**Flanged nut for our 32 x 10 rolled ball screw**

**Who needs it**
- Builders of routers, lifts, presses and packaging machines. They buy our shaft by length and need a nut that drops into a standard housing.

**Must fit**
- Shaft: 32 mm, 10 mm lead, right hand, one start. Its Gothic groove takes 6.35 mm balls on a 33.75 mm circle, with 3.4 mm flank radius and 45° contact.
- Housing: 67 H7 bore, with nothing standing outside it behind the face. Four M8 bolts on an 85 mm circle, 30° either side of horizontal.
- Our optional wiper ring at each end: 42 mm across, 5 mm wide.
- An M6 grease nipple to DIN 71412, reachable with the nut mounted.

**Targets**
- Ratings to ISO 3408-5: at least 30 kN dynamic and 80 kN static, in both directions.
- Travel speed 15 m/min.
- Axial play 0.2 mm at most. Preload is not needed.
- Room at the housing face, not counting the grease nipple: 88 mm high, centred on the screw, and 115 mm wide.
- Length 110 mm at most; mass 2.4 kg at most.
- Damp, dusty workshops under machine covers; nut temperature up to 70 °C.
- Sold without a shaft. The customer fits it without handling loose balls.

**Business**
- 20,000 a year.
- Factory cost 45 euros at most.

**Our means**
- We machine, grind, lap and heat-treat in house. Regular suppliers cover castings, forgings, sheet and tube work, plastics, powder metal and standard parts.

# The design

**What the thrust and speed ask for**

The shaft fixes the ball size, the ball circle and the lead. At 15 m/min it turns at 1,500 rpm. The balls roll at about 0.43 of the shaft's speed at the ball circle: π × 33.75 mm × 25/s × 0.433 is about 1.15 m/s. Something must lift them out of the track at that speed and bring them back.

The 80 kN static load sets the number of loaded balls and the strength of the flange. Thrust away from the housing hangs on four bolts, at 20 kN each. Nothing behind the flange may pass 33.5 mm from the axis, so the ball return has to lie inside the body's own outline.

**Five loaded turns in two circuits**

One circuit of 2.5 turns holds 41 loaded balls. Two circuits give 82, for which I estimate ratings of 35.7 kN dynamic and 92.2 kN static. One circuit alone would halve the static figure to 46 kN, which is too little. A third circuit at the same spacing adds 30 mm, giving 125 mm against the 110 mm allowed, and about half a kilogram, which also breaks the mass limit.

All five turns in a single circuit would save a return, but then 82 loaded balls push on each other in one train and one blockage stops them all.

The half turn matters. It puts the two legs of a return on opposite sides of the screw. With the circuits 30 mm apart, the neighbouring legs are only 3.3 mm apart along the axis, so 10 mm holes on one side would run into each other. Thirty millimetres is also three whole leads, so both returns meet the groove in the same phase and are the same parts.

**Bringing the balls back inside a 67 mm bore**

Inserts that return the balls after every turn would need at least five windows and five inserts for this load. Bent steel tubes would fit, but each needs shaped pick-up ends and a clamp. With 40,000 returns a year and a 45 euro nut, moulded returns win.

A closed, curved passage cannot be moulded in one piece with plain tools. I split it along the balls' path: an inner guide carries the legs and the inner half of the bridge, and a cap closes the outer half.

A flat is milled 24 mm above the axis, and the bridge crosses it diagonally with its centre at 26.5 mm. The cap's crown follows a 66 mm cylinder, half a millimetre inside the body all round. The caps' side wings interlock on the flat with about 0.2 mm between them.

**Lifting a ball out of the groove**

Each ball leaves along the track's tangent. Up to 9 mm above the axis the passage leans at the lead angle, 5.4°, so the ball runs straight before it meets a bend of 10 mm radius. The passage is 6.8 mm wide at the pick-up and 7 mm over the bridge, 1.07 to 1.10 ball diameters.

A round-nosed tongue dips into the shaft's groove with 0.3 mm clearance, to lift any ball that follows the shaft. Where plastic meets steel both mouths are 7.3 mm. A taper in the steel then narrows to 6.3 mm at axis height and leads the ball into the groove.

The centre line of one circuit is 354 mm long. Its 54 balls take 343 mm, leaving about 11 mm, a little less once the curves are counted.

**The body: tough core, hard track**

The raceway must be hard, while the flange needs a tough core. Case-hardening steel 16MnCr5 gives both. Turning from 105 mm bar would start with 6.6 kg of steel for a nut of about 2 kg. An upset forging starts under 4 kg.

The groove mirrors the shaft's: 3.4 mm flanks, 0.535 of the ball diameter, with 45° contact in both directions. It is turned before hardening. Thread grinding afterwards would be the most exact way, but it is slow on an expensive machine. The allowed 0.2 mm of play lets me true the groove with a threaded lap and choose the ball gauge to suit. The nominal play is 0.12 mm.

The flange is 103 mm across and 15 mm thick, with flats 78 mm apart; left round, it would not fit the 88 mm height. Each bolt pulls 9 mm outside the body. Spread over 35 mm of flange root, 20,000 × 9 / (35 × 15² / 6) gives about 140 MPa, well below the core's yield of 440 MPa or more.

The leg holes are bored to 10 mm, because a plain drill wanders where it breaks into the bore. The flat stops 5 mm short of the rear end, so a full ring remains around the wiper recess.

**Plastic returns that stay in place**

Cap and guide are injection moulded in acetal, which slides well on steel. Nylon would swell in damp air, and over a 43 mm leg spacing that growth would use up the 0.1 mm clearance on each side.

The cap's two pegs press into the guide's ears with 0.08 mm of grip. The half-bends below the cap sit in the leg holes and locate it. Two M3 x 6 screws hold each cap down, with 2.5 mm of thread in the steel over a land between two turns. They are tightened lightly, so that the acetal creeps less, and thread locker keeps them from turning as their grip fades.

**Grease to the middle**

The M6 port is in the flange rim, outside the housing. A 4.2 mm gallery runs along the body, and a 2.5 mm outlet delivers onto unloaded balls between the two circuits. Set screws close the port until a nipple is fitted, and the two drilled ends for good.

**Order of assembly**

1. Wash the body, measure the groove and choose the ball gauge.
2. Put a loading arbor in the bore and feed 41 greased balls per circuit down a leg hole.
3. Press each guide into its cap and fill it with 13 balls.
4. Plug both returns into the body, drive the four screws, then fit the three set screws.
5. Run the nut on a master shaft, then pack it on its sleeve, a tube 27 mm across and 110 mm long. The balls leave a 27.4 mm opening. A rubber ring on each end keeps the sleeve in, and every nut is to be sold on one. Neither sleeve nor rings are in the model yet.

**Check against the brief**

- **Shaft, housing and wiper fits:** met in nominal sizes: the shaft's own groove data, a 67 mm body, M8 holes on 85 mm at 30°, recesses of 42 x 5 mm. The body is to be ground to slide into the housing, and the caps stay within 66 mm.
- **Room at the face:** met, 78 of 88 mm high and 103 of 115 mm wide.
- **Length and mass:** met, 95 of 110 mm and about 2.1 of 2.4 kg.
- **Play:** 0.12 mm nominal; to be tested on each nut.
- **30 kN and 80 kN ratings:** to be tested. Turning leaves cusps of about 0.01 mm where the balls bear, and the threaded lap has yet to prove that it removes them.
- **Bolts at 80 kN:** 20 kN on 36.6 mm² is 546 MPa, too near the limit of class 8.8. I specify class 12.9, which yields at about 1,080 MPa. Whether it holds isn't shown until preload and the prying of the flange are worked out.
- **15 m/min:** to be tested, with attention to wear of the tongues.
- **70 °C:** to be tested. Warming by 50 °C spreads the acetal legs about 0.2 mm more than the steel, so they will bear on their holes. Before release their play must grow, or the squeeze be worked out as harmless.
- **Damp and dust:** to be tested. No wipers are fitted as standard, and only oil and grease protect the bare steel. If that falls short, wipers must become standard and the steel needs a coating.
- **Greasing:** the port is reachable; the share reaching each circuit is to be tested.
- **Fitting by the customer:** to be tested with the packing sleeve that comes with every nut. Without sleeve or shaft, the balls fall out.
- **Cost:** not costed. The forging, the moulded returns, two identical circuits and lapping serve it, but must be priced against the 45 euros.
- **20,000 a year:** not shown; the lapping time per nut has to be worked out.

The nut is not self-locking, so an upright axis needs a brake. The brake holds only the shaft: if a worn or broken return lets the balls out, the load still drops. So the brief's lifts are missed, and with them any other upright axis whose falling load could hurt someone. They need a separate catch nut, which the model does not have. Its thread, its fastening and its strength under a dropping load have to be worked out, and whether it fits into the 15 mm of length and 0.3 kg that are left. The nut is not released for these uses until a catch nut is proven. The machine's guides must carry all side load.

design.py (build123d, millimetres) builds the pieces and their assembly, and ends with product, the parts list, where each made piece names the folder of its shop programs. Its other words: bodies: what moves as one, the first standing still; joins: how the copies of a body hold; joints: a tree, each at 0 in the pose drawn; order: each copy with the way it comes from, and how far; show: about six seconds of the product at work; stands: false if it is held, hung or bolted down; mounted: what a wall, door or bench holds; comes_out: pulls right out; prop: only held or worked on; part_of: the larger machine; yearly: how many are made in a year; spec: the ratings, loads, sizes and flows of such a product.

FILE: design.py
from functools import cache
from math import atan2, cos, degrees, hypot, pi, radians, sin, sqrt, tan

from build123d import *


# Ball track, ISO 3408 size 32 x 10, right hand. The axis is X, from the flange's front face.
SHAFT_D, LEAD, BORE_D = 32, 10, 35
BALL_D, BALL_CIRCLE, TURNS, BALLS = 6.35, 33.75, 2.5, 54  # turns and balls of one circuit
FLANK_R, CONTACT, AXIAL_PLAY = 3.4, 45, 0.12  # Gothic arch; four flanks share the play, which the grade of ball sets
EDGE_BREAK = 0.3
# The hardened groove is sized with a threaded lap instead of a thread grinder
CIRCUITS = [38 + k * 3 * LEAD for k in (0, 1)]  # middle of each cap
SHAFT_X, SHAFT_L = 24, 87  # a length of the machine's shaft, sold apart, run in as far as the first ball

# Body
BODY_D, LENGTH, END_CHAMFER = 67, 95, 0.5  # goes into a housing bore of 67 H7
FLANGE_D, FLANGE_T, FLATS, FLANGE_CHAMFER = 103, 15, 78, 1
BOLT_CIRCLE, BOLT_D, BOLT_ANGLE = 85, 9, 30  # ISO 273 holes for M8, class 12.9 at the static rating
RECESS_D, RECESS_DEPTH, RECESS_R = 42, 5, 0.8  # seats for optional wipers
FLAT_Z, FLAT_START, FLAT_END, FLAT_R = 24, 16, 90, 0.5
RELIEF_W, RELIEF_DEPTH, RELIEF_R = 2.5, 0.3, 0.8  # grinding relief after DIN 509 E behind the flange
SCREW_D, SCREW_THREAD, SCREW_CORE, SCREW_DEPTH = 3, 4.2, 2.5, 5  # M3, over the land between two turns

# Grease way: from the flange's rim along a gallery to the middle of the nut, so that grease leaves only through the two circuits
PORT_X, PORT_Z, PORT_D, PORT_THREAD, PORT_CORE = 9, 1.5, 6, 9, 5  # M6 x 1 for a DIN 71412 nipple
GALLERY_Y, GALLERY_D, GALLERY_THREAD, GALLERY_CORE = 26, 5, 8, 4.2  # M5, drilled from the rear face
OUTLET_D, OUTLET_THREAD, OUTLET_CORE = 3, 5, 2.5  # M3, drilled across into an unloaded lead-in

# Ball return. Cap and guide have their x (U) along the cap and their y (V) across it; heights count from the axis.
SEAT_D, SEAT_PLAY, PASSAGE_D, BRIDGE_Z, BEND_R = 10, 0.2, 7, 26.5, 10
KNEE_Z, PICKUP_D = 9, 6.8  # up to the knee the passage follows the track's tangent, at the lead angle
LEAD_IN_D = 6.3  # small end, level with the axis, of the taper that leads the balls into the loaded groove
FLOOR_Z, MOUTH_D, MOUTH_L = 4, 7.3, 1  # steel and guide meet at the leg hole's floor with equal, flared mouths
SHAFT_GAP, TONGUE_Z, TONGUE_R, TONGUE_EDGE_R = 0.3, 6.4, 3, 0.3
PEG_U, PEG_V, PEG_D, PEG_GRIP, PEG_CHAMFER, EAR_D, EAR_T = 8, 7.5, 2.5, 0.08, 0.3, 5.5, 2  # the cap's pegs in the guide's ears
LEG_DRAFT, DRAFT = 0.6, 1

# Cap
CROWN_D, CAP_L, CAP_W, CAP_EDGE_R, SKEW = 66, 42, 44, 1, 53.5
SIDE_V, WING_V, WING_U, WING_R = 6.2, 14.3, 8.8, 2.5
LEDGE_U, LEDGE_V, LEDGE_Z, LEDGE_R = 21.5, 8.7, 28.7, 1.5
SCREW_U, SCREW_V, SCREW_Z, SCREW_HOLE, HEAD_ROOM = 1.5, 11.8, 27.5, 3.4, 6.2
CAP_WALL, HOLLOW_U = 1.6, 15  # hollows under the wings

# Bought: pan head screw ISO 7045 M3 x 6, set screws ISO 4026 as long as they are thick
SCREW_L, HEAD_D, HEAD_H, HEAD_R, CROSS = 6, 5.6, 2.4, 1.3, (3, 0.7, 3)
PLUG_KEY, PLUG_SOCKET, PLUG_SUNK = 0.5, 0.4, 0.5  # key and socket in diameters

AXIS_Z, TRACK_R, BEND_Z, FOOT_Z = FLATS / 2, BALL_CIRCLE / 2, BRIDGE_Z - BEND_R, FLOOR_Z + SEAT_PLAY
PICKUP_X, SLOPE = TURNS * LEAD / 2, LEAD / (pi * BALL_CIRCLE)
LEG_X, OUTLET_X = PICKUP_X + KNEE_Z * SLOPE, CIRCUITS[0] + PICKUP_X + PORT_Z * SLOPE
LEG_U, LEG_D = hypot(LEG_X, TRACK_R), SEAT_D - SEAT_PLAY
ARC_OFF = FLANK_R - BALL_D / 2  # a flank's centre lies this far past that of a ball which bears on it
SLANT = BALL_D / 2 * sin(radians(CONTACT)) * (hypot(1, SLOPE) - 1)  # what the lead angle takes from each flank of the axial section
ARC_X, ARC_R = ARC_OFF * sin(radians(CONTACT)) - AXIAL_PLAY / 4 - SLANT, TRACK_R - ARC_OFF * cos(radians(CONTACT))
BOLTS = [(i * BOLT_CIRCLE / 2 * cos(radians(BOLT_ANGLE)), k * BOLT_CIRCLE / 2 * sin(radians(BOLT_ANGLE))) for i, k in ((1, 1), (-1, 1), (-1, -1), (1, -1))]
RETURNS = [Pos(x) * Rot(Z=SKEW) for x in CIRCUITS]
SCREWS = [at * Pos(-end * SCREW_U, end * SCREW_V) for at in RETURNS for end in (1, -1)]
NUT = Rot(Z=-SKEW)  # the nut's axes, seen from a cap or guide
BRIDGE = NUT * Rot(Z=degrees(atan2(TRACK_R, LEG_X)))  # x from leg to leg
PORT = Location((PORT_X, FLANGE_D / 2, PORT_Z), (-90, 0, 0))
GALLERY = Location((LENGTH, GALLERY_Y, PORT_Z), (0, 90, 0))
OUTLET = Location((OUTLET_X, BODY_D / 2, PORT_Z), (-90, 0, 0))
ABOVE = (Align.CENTER, Align.CENTER, Align.MIN)


def track(turns, start=0):
    """The ball centres' helix, from so many turns past the front leg of a cap at the origin."""
    return Pos(start * LEAD - PICKUP_X) * Rot(X=360 * start) * (Plane((0, 0, 0), (0, -1, 0), (1, 0, 0)) * Edge.make_helix(LEAD, turns * LEAD, TRACK_R))


def return_path():
    """The ball centres' way back: off along the tangent, up the rear leg, over the bridge, down the front leg."""
    with BuildLine(mode=Mode.PRIVATE) as path:
        Line((PICKUP_X, TRACK_R, 0), (LEG_X, TRACK_R, KNEE_Z))
        FilletPolyline((LEG_X, TRACK_R, KNEE_Z), (LEG_X, TRACK_R, BRIDGE_Z), (-LEG_X, -TRACK_R, BRIDGE_Z), (-LEG_X, -TRACK_R, KNEE_Z), radius=BEND_R)
        Line((-LEG_X, -TRACK_R, KNEE_Z), (-PICKUP_X, -TRACK_R, 0))
    return path.wire()


@cache
def groove_section():
    """Gothic arch with broken edges: x along the axis, y from it."""
    edge_r = BORE_D / 2 + EDGE_BREAK
    edge_x = sqrt(FLANK_R**2 - (edge_r - ARC_R) ** 2) - ARC_X
    with BuildSketch(mode=Mode.PRIVATE) as section:
        with BuildLine():
            RadiusArc((0, ARC_R + sqrt(FLANK_R**2 - ARC_X**2)), (edge_x, edge_r), FLANK_R)
            Polyline((edge_x, edge_r), (edge_x + edge_r - TRACK_R, TRACK_R), (0, TRACK_R))
            mirror(about=Plane.YZ)
        make_face()
    return section.face()


def throat(*rings):
    """A bore about the balls' way in the rear leg, through rings of (height, diameter)."""
    with BuildPart(mode=Mode.PRIVATE) as bore:
        for z, d in rings:
            with BuildSketch(Plane.XY.offset(z)), Locations((PICKUP_X + min(z, KNEE_Z) * SLOPE, TRACK_R)):
                Circle(d / 2)
        loft(ruled=True)
    return NUT * bore.part


def pipe(d):
    """A round bar along the bridge and its two bends."""
    with BuildPart(mode=Mode.PRIVATE) as bar:
        with BuildSketch(Plane.XY.offset(BEND_Z)), Locations((LEG_U, 0)):
            Circle(d / 2)
        revolve(axis=Axis((LEG_U - BEND_R, 0, BEND_Z), (0, -1, 0)), revolution_arc=90)
        extrude(faces().sort_by(Axis.X)[0], LEG_U - BEND_R)
        mirror(about=Plane.YZ)
    return BRIDGE * bar.part


def arch(width=SEAT_D):
    """What lies inside the return path: guide and cap meet on its surface."""
    with BuildPart(mode=Mode.PRIVATE) as inside:
        with BuildSketch(Plane.XZ):
            RectangleRounded(2 * LEG_U, 2 * BRIDGE_Z, BEND_R)
        extrude(amount=width / 2, both=True)
    return BRIDGE * inside.part


def barrel(d):
    """A cylinder about the nut's axis, seen from a cap or guide."""
    with BuildPart(mode=Mode.PRIVATE) as drum:
        Cylinder(d / 2, LENGTH, rotation=(0, 90, 0))
    return NUT * drum.part


def make_body():
    lead_in = throat((0, LEAD_IN_D), (FLOOR_Z, MOUTH_D))
    with BuildPart() as turn:
        sweep(Pos(-PICKUP_X) * Rot(X=180) * groove_section(), track(1), is_frenet=True)
    with BuildPart() as seat:  # two bored leg holes and the channel between them
        with BuildSketch(Pos(Z=FLOOR_Z) * BRIDGE):
            SlotCenterToCenter(2 * LEG_U, SEAT_D)
        extrude(amount=FLAT_Z)
        add(arch(), mode=Mode.SUBTRACT)
        add(pipe(SEAT_D))
        with PolarLocations(0, 2), Locations(BRIDGE * Pos(LEG_U, 0, FLOOR_Z)):
            Cylinder(SEAT_D / 2, BEND_Z - FLOOR_Z, align=ABOVE)
    with BuildPart() as body:
        with BuildSketch() as half:
            Rectangle(LENGTH, BODY_D / 2, align=Align.MIN)
            Rectangle(FLANGE_T, FLANGE_D / 2, align=Align.MIN)
            chamfer(half.vertices().group_by(Axis.X)[0].sort_by(Axis.Y)[-1], FLANGE_CHAMFER)
            chamfer([side.sort_by(Axis.Y)[-1] for side in half.vertices().group_by(Axis.X)[-2:]], END_CHAMFER)
            Rectangle(LENGTH, BORE_D / 2, align=Align.MIN, mode=Mode.SUBTRACT)
            with Locations((0, 0), (LENGTH, 0)):
                RectangleRounded(2 * RECESS_DEPTH, RECESS_D, RECESS_R, mode=Mode.SUBTRACT)
            root = (FLANGE_T, BODY_D / 2 - RELIEF_DEPTH)
            with Locations(root):
                Polygon((0, 0), (RELIEF_W / 2, 0), (RELIEF_W, RELIEF_DEPTH), (0, RELIEF_DEPTH), align=None, mode=Mode.SUBTRACT)
            fillet(half.vertices().sort_by_distance(root)[0], RELIEF_R)
        revolve(axis=Axis.X)
        for k in range(-3, 7):  # the groove runs out into both recesses
            add(Pos(CIRCUITS[0] + k * LEAD) * turn.part, mode=Mode.SUBTRACT)
        with BuildSketch(Plane.XZ):
            with Locations((0, FLATS / 2), (0, -FLATS)):
                Rectangle(FLANGE_T, FLATS / 2, align=Align.MIN)
            with Locations((FLAT_START, FLAT_Z)):
                RectangleRounded(FLAT_END - FLAT_START, FLATS / 2, FLAT_R, align=Align.MIN)
        extrude(amount=FLANGE_D / 2, both=True, mode=Mode.SUBTRACT)
        with BuildSketch(Plane.YZ), Locations(*BOLTS):
            Circle(BOLT_D / 2)
        extrude(amount=FLANGE_T, mode=Mode.SUBTRACT)
        with Locations(*RETURNS):
            add(seat.part, mode=Mode.SUBTRACT)
            with PolarLocations(0, 2):
                add(lead_in, mode=Mode.SUBTRACT)
        with Locations(*[Pos(Z=FLAT_Z) * at for at in SCREWS]):
            CounterBoreHole(SCREW_CORE / 2, SCREW_D / 2, SCREW_THREAD, SCREW_DEPTH)
        with Locations(PORT):
            CounterBoreHole(PORT_CORE / 2, PORT_D / 2, PORT_THREAD, FLANGE_D / 2 - GALLERY_Y + PORT_CORE / 2)
        with Locations(GALLERY):
            CounterBoreHole(GALLERY_CORE / 2, GALLERY_D / 2, GALLERY_THREAD, LENGTH - PORT_X)
        with Locations(OUTLET):
            CounterBoreHole(OUTLET_CORE / 2, OUTLET_D / 2, OUTLET_THREAD, BODY_D / 2 - TRACK_R)
    return body.part


@cache
def cap_top():
    """The cap above the flat, before it is hollowed. Its crown stays inside the body's diameter."""
    foot = FLAT_Z / 2
    grow = (FLAT_Z - foot) * tan(radians(DRAFT))
    with BuildPart(mode=Mode.PRIVATE) as ledges:
        with BuildSketch(Plane.XY.offset(FLAT_Z)), PolarLocations(0, 2), Locations((-LEDGE_U, SIDE_V / 2)):
            Rectangle(LEDGE_U, LEDGE_V - SIDE_V / 2, align=Align.MIN)
        extrude(amount=LEDGE_Z - FLAT_Z, taper=DRAFT)
        fillet(edges().group_by(Axis.Z)[-1], LEDGE_R)
    with BuildPart(mode=Mode.PRIVATE) as wing:
        with BuildSketch(Plane.XY.offset(foot)):
            with Locations((-WING_U - grow, CAP_EDGE_R)):
                Rectangle(CAP_L, WING_V + grow - CAP_EDGE_R, align=Align.MIN)
            Rectangle(2 * CAP_L, CAP_W + 2 * grow, rotation=-SKEW, mode=Mode.INTERSECT)
            fillet(vertices().group_by(Axis.Y)[-1], WING_R)
        extrude(amount=FLAT_Z, taper=DRAFT)
        add(barrel(CROWN_D), mode=Mode.INTERSECT)
        fillet(faces().sort_by(Axis.Z)[-1].edges().sort_by(Axis.Y)[1:], CAP_EDGE_R)
    with BuildPart(mode=Mode.PRIVATE) as top:
        with BuildSketch(Plane.XY.offset(FLAT_Z)):
            Rectangle(2 * CAP_L, 2 * SIDE_V)
            Rectangle(CAP_L, CAP_W, rotation=-SKEW, mode=Mode.INTERSECT)
        extrude(amount=foot, taper=DRAFT)
        add(barrel(CROWN_D), mode=Mode.INTERSECT)
        with PolarLocations(0, 2):
            add(wing.part)
        split(bisect_by=Plane.XY.offset(FLAT_Z))
        add(ledges.part)
        with BuildSketch(Plane.XY.offset(SCREW_Z)), PolarLocations(0, 2), Locations((-SCREW_U, SCREW_V + HEAD_ROOM / 2)):
            SlotCenterToCenter(HEAD_ROOM, HEAD_ROOM, rotation=90)
        extrude(amount=foot, taper=-DRAFT, mode=Mode.SUBTRACT)
        with PolarLocations(0, 2), Locations((-SCREW_U, SCREW_V, SCREW_Z)):
            Hole(SCREW_HOLE / 2)
    return top.part


def make_return_cap():
    with BuildPart() as hollows:
        with BuildSketch(Plane.XY.offset(FLAT_Z)), PolarLocations(0, 2):
            with Locations((HOLLOW_U, WING_V - CAP_WALL)):
                Rectangle(HOLLOW_U + WING_U - CAP_WALL, WING_V - CAP_WALL, align=Align.MAX)
            with Locations(BRIDGE):
                Rectangle(2 * LEG_U, LEG_D, mode=Mode.SUBTRACT)
            with Locations((-SCREW_U, SCREW_V)):
                Circle(HEAD_ROOM / 2 + CAP_WALL, mode=Mode.SUBTRACT)
                Rectangle(WING_U, HEAD_ROOM, align=(Align.MAX, Align.CENTER), mode=Mode.SUBTRACT)
        extrude(amount=CROWN_D / 2 - FLAT_Z, taper=DRAFT)
        add(barrel(CROWN_D - 2 * CAP_WALL), mode=Mode.INTERSECT)
    with BuildPart() as pegs:
        with PolarLocations(0, 2), Locations((PEG_U, PEG_V, FLAT_Z + SEAT_PLAY)):
            Cylinder((PEG_D + PEG_GRIP) / 2, CROWN_D / 2 - FLAT_Z, align=ABOVE)
        chamfer(edges().group_by(Axis.Z)[0], PEG_CHAMFER)
        add(barrel(CROWN_D - CAP_WALL), mode=Mode.INTERSECT)
    with BuildPart() as cap:
        with BuildSketch(Pos(Z=FLAT_Z) * BRIDGE):  # the outer half of both bends
            SlotCenterToCenter(2 * LEG_U, LEG_D)
        extrude(amount=BEND_Z - FLAT_Z, taper=LEG_DRAFT)
        add(cap_top())
        for room in (hollows.part, arch(), pipe(PASSAGE_D)):
            add(room, mode=Mode.SUBTRACT)
        add(pegs.part)
    return cap.part


def make_inner_guide():
    # Two tubular legs, each with a round-nosed pick-up tongue, and the inner half of the passage between them
    way = track(0.2, TURNS)
    bore = throat((FOOT_Z, MOUTH_D), (FOOT_Z + MOUTH_L, PICKUP_D), (KNEE_Z, PICKUP_D), (BEND_Z, PASSAGE_D))
    with BuildPart() as tongue:  # what may dip into the shaft's groove
        with BuildSketch(Plane(way @ 0, x_dir=(0, 1, 0), z_dir=way % 0)):
            Circle(BALL_D / 2 - SHAFT_GAP)
        sweep(path=way, is_frenet=True)
        with BuildSketch(Plane(way @ 0, x_dir=way % 0, z_dir=(0, -1, 0))), Locations((TONGUE_Z, 0)):
            SlotOverall(BEND_Z, 2 * TONGUE_R, align=(Align.MIN, Align.CENTER))
        extrude(amount=SEAT_D, mode=Mode.INTERSECT)
    with BuildPart() as leg:
        with BuildSketch(BRIDGE * Pos(LEG_U, 0, BEND_Z)):
            Circle(LEG_D / 2)
        extrude(amount=FOOT_Z - BEND_Z, taper=LEG_DRAFT)
        for room in (bore, barrel(SHAFT_D + 2 * SHAFT_GAP) - NUT * tongue.part):
            add(room, mode=Mode.SUBTRACT)
        nose = NUT * Pos(LEG_X, TRACK_R - PICKUP_D / 2, TONGUE_Z)
        fillet(edges().sort_by_distance(nose.position)[0], TONGUE_EDGE_R)
    with BuildPart() as guide:
        add(pipe(LEG_D))
        add(arch(), mode=Mode.INTERSECT)
        with BuildSketch(Plane.XY.offset(BRIDGE_Z)), PolarLocations(0, 2), Locations((PEG_U, PEG_V / 2)):
            SlotCenterToCenter(PEG_V, EAR_D, rotation=90)
        extrude(amount=-EAR_T, taper=DRAFT)
        add(pipe(PASSAGE_D), mode=Mode.SUBTRACT)
        with PolarLocations(0, 2):
            add(leg.part)
            with Locations((PEG_U, PEG_V, BRIDGE_Z)):
                Hole(PEG_D / 2)
    return guide.part


def make_ball():
    with BuildPart() as ball:
        Sphere(BALL_D / 2)
    return ball.part


def make_cap_screw():
    with BuildPart() as screw:
        Cylinder(HEAD_D / 2, HEAD_H, align=ABOVE)
        fillet(edges().sort_by(Axis.Z)[-1], HEAD_R)
        Cylinder(SCREW_D / 2, SCREW_L, rotation=(180, 0, 0), align=ABOVE)
        with Locations((0, 0, HEAD_H)), PolarLocations(0, 2, angular_range=180):
            Box(*CROSS, mode=Mode.SUBTRACT)
    return screw.part


def set_screw(d):
    with BuildPart() as plug:
        Cylinder(d / 2, d, rotation=(180, 0, 0), align=ABOVE)
        with BuildSketch():
            RegularPolygon(PLUG_KEY * d / 2, 6, major_radius=False)
        extrude(amount=-PLUG_SOCKET * d, mode=Mode.SUBTRACT)
    return plug.part


def make_grease_plug():
    return set_screw(PORT_D)  # shuts the grease port until a nipple is fitted


def make_gallery_plug():
    return set_screw(GALLERY_D)


def make_outlet_plug():
    return set_screw(OUTLET_D)


def make_screw_shaft():
    with BuildPart() as turn:
        sweep(Pos(-PICKUP_X, -BALL_CIRCLE) * groove_section(), track(1), is_frenet=True)
    with BuildPart() as shaft:
        with Locations(Plane.YZ.offset(SHAFT_X)):
            Cylinder(SHAFT_D / 2, SHAFT_L, align=ABOVE)
        chamfer(edges().filter_by(GeomType.CIRCLE), END_CHAMFER)
        for k in range(-1, SHAFT_L // LEAD + 1):
            add(Pos(CIRCUITS[0] + k * LEAD) * turn.part, mode=Mode.SUBTRACT)
    return shaft.part


LOADED, RETURN = track(TURNS), return_path()
SPACING = (LOADED.length + RETURN.length) / BALLS
IN_TRACK = round(LOADED.length / SPACING)
STROKE = (SHAFT_X + SHAFT_L - CIRCUITS[1] - PICKUP_X) // LEAD * LEAD  # whole turns with every ball on the shaft


def ball_at(k):
    """The centre of a circuit's k-th ball."""
    run = LOADED.length / 2 + (k - (IN_TRACK - 1) / 2) * SPACING
    return LOADED @ (run / LOADED.length) if run < LOADED.length else RETURN @ ((run - LOADED.length) / RETURN.length)


def ball_step(circuit, k):
    """A loaded ball drops down the rear leg hole and rolls along the track; the others are pushed up the guide's rear leg."""
    put = [f"Ball-{circuit * BALLS + k + 1}"]
    if k < IN_TRACK:
        return {"put": put, "path": [[PICKUP_X - ball_at(k).X, 0, 0], [LEG_X - PICKUP_X, 0, KNEE_Z], [0, 0, AXIS_Z]], "lead": LEAD, "at": [0, 0, AXIS_Z]}
    return {"put": put, "path": [*[list(ball_at((n - 1) / 2) - ball_at(n / 2)) for n in range(2 * k, 2 * IN_TRACK, -1)], [0, 0, -BALL_D]]}


def return_steps(circuit):
    """Guide and cap are pressed together, filled with greased balls on the bench, and plugged into the body."""
    n = circuit + 1
    halves = [{"put": [f"Inner guide-{n}"]}, {"put": [f"Return cap-{n}"], "from": [0, 0, 1], "travel": BRIDGE_Z}]
    balls = [ball_step(circuit, k) for k in reversed(range(IN_TRACK, BALLS))]
    return [{"group": f"return {n}", "steps": halves + balls}, {"put": [f"@return {n}"], "from": [0, 0, 1], "travel": 60}]


if __name__ == "__main__":
    cap, guide, screw, ball = make_return_cap(), make_inner_guide(), make_cap_screw(), make_ball()
    assembly = Compound(children=[
        Location((0, 0, AXIS_Z)) * make_body(),  # Body-1
        *[Location((0, 0, AXIS_Z)) * at * guide for at in RETURNS],  # Inner guide
        *[Location((0, 0, AXIS_Z)) * at * cap for at in RETURNS],  # Return cap
        *[Location((0, 0, AXIS_Z + SCREW_Z)) * at * screw for at in SCREWS],  # Cap screw
        *[Location(ball_at(k) + (x, 0, AXIS_Z)) * ball for x in CIRCUITS for k in range(BALLS)],  # Ball
        Location((0, -PLUG_SUNK, AXIS_Z)) * PORT * make_grease_plug(),  # Grease plug-1
        Location((-PLUG_SUNK, 0, AXIS_Z)) * GALLERY * make_gallery_plug(),  # Gallery plug-1
        Location((0, -PLUG_SUNK, AXIS_Z)) * OUTLET * make_outlet_plug(),  # Outlet plug-1
        Location((0, 0, AXIS_Z)) * make_screw_shaft(),  # Screw shaft-1
    ])

product = {
    "name": "Flanged ball screw nut 32 x 10",
    "yearly": 20000,
    "part_of": "ball screw feed axis of a machine",
    "stands": False,
    "mounted": ["Body-1"],
    "pieces": {
        "Body": {"folder": "body", "material": "case-hardening steel 16MnCr5", "finish": "bright steel"},
        "Return cap": {"folder": "return_cap", "material": "acetal (POM)", "finish": "#303634 plastic"},
        "Inner guide": {"folder": "inner_guide", "material": "acetal (POM)", "finish": "#303634 plastic"},
        "Ball": {"bought": "BALL 6.35"},
        "Cap screw": {"bought": "ISO7045 M3x6"},
        "Grease plug": {"bought": "ISO4026 M6x6"},
        "Gallery plug": {"bought": "ISO4026 M5x5"},
        "Outlet plug": {"bought": "ISO4026 M3x3"},
        "Screw shaft": {"bought": "rolled ball screw shaft 32 x 10, hardened, cut length", "material": "hardened shaft steel", "finish": "bright steel", "prop": True},  # induction-hardened C55, as long as the machine's axis
    },
    "bodies": {"nut": ["Body-1"], "shaft": ["Screw shaft-1"]},
    "joins": [
        *[[f"Return cap-{n}", f"Inner guide-{n}", "press"] for n in (1, 2)],
        *[[f"Cap screw-{n}", "Body-1", "glue"] for n in (1, 2, 3, 4)],  # screwed to 0.12 Nm; the glue is removable thread locker
        *[[f"{hole} plug-1", "Body-1", "glue"] for hole in ("Grease", "Gallery", "Outlet")],  # screwed in with thread sealant
    ],
    # The range runs off both ends of the shaft; outside 0 to STROKE the packing sleeve (tube 27 x 24.6 x 110, not drawn) keeps the balls in
    "joints": [{"name": "feed", "type": "screw", "on": "nut", "moves": "shaft", "at": [0, 0, AXIS_Z], "axis": [-1, 0, 0], "pitch": LEAD, "range": [360 * (SHAFT_X - LENGTH) / LEAD, 360 * (SHAFT_X + SHAFT_L) / LEAD], "comes_out": True}],
    "order": [
        {"put": ["Body-1"]},
        {"put": ["Screw shaft-1"], "from": [1, 0, 0], "travel": LENGTH},
        *[ball_step(circuit, k) for circuit in (0, 1) for k in range(IN_TRACK)],
        *return_steps(0),
        *return_steps(1),
        {"put": [f"Cap screw-{n}" for n in (1, 2, 3, 4)], "from": [0, 0, 1], "travel": 75},
        {"put": ["Gallery plug-1"], "from": [1, 0, 0], "travel": 25},
        {"put": ["Outlet plug-1", "Grease plug-1"], "from": [0, 1, 0], "travel": 25},
    ],
    "show": [{"move": {"feed": 360 * STROKE / LEAD}, "seconds": 3}, {"move": {"feed": 0}, "seconds": 3}],
    "spec": {
        "size": [None, FLANGE_D, FLATS],
        "grams": 2075,  # the nut without the shaft
        "mates": [["Body-1", f"PCD {BOLT_CIRCLE}"], ["Body-1", "M6"], ["Body-1", f"spigot {BODY_D}"], ["Body-1", f"ball track {SHAFT_D} x {LEAD}"]],
        "loads": [{"on": "Screw shaft-1", "newtons": newtons, "way": [way, 0, 0], "at": [SHAFT_X, 0, AXIS_Z]} for newtons, way in ((35700, -1), (92200, 1))],
        "flows": [{"of": "grease", "in": [PORT_X, FLANGE_D / 2 - PORT_THREAD, AXIS_Z + PORT_Z], "out": [OUTLET_X, TRACK_R + MOUTH_D / 2, AXIS_Z + PORT_Z], "bore": OUTLET_CORE}],  # onto the balls, between the circuits
    },
}
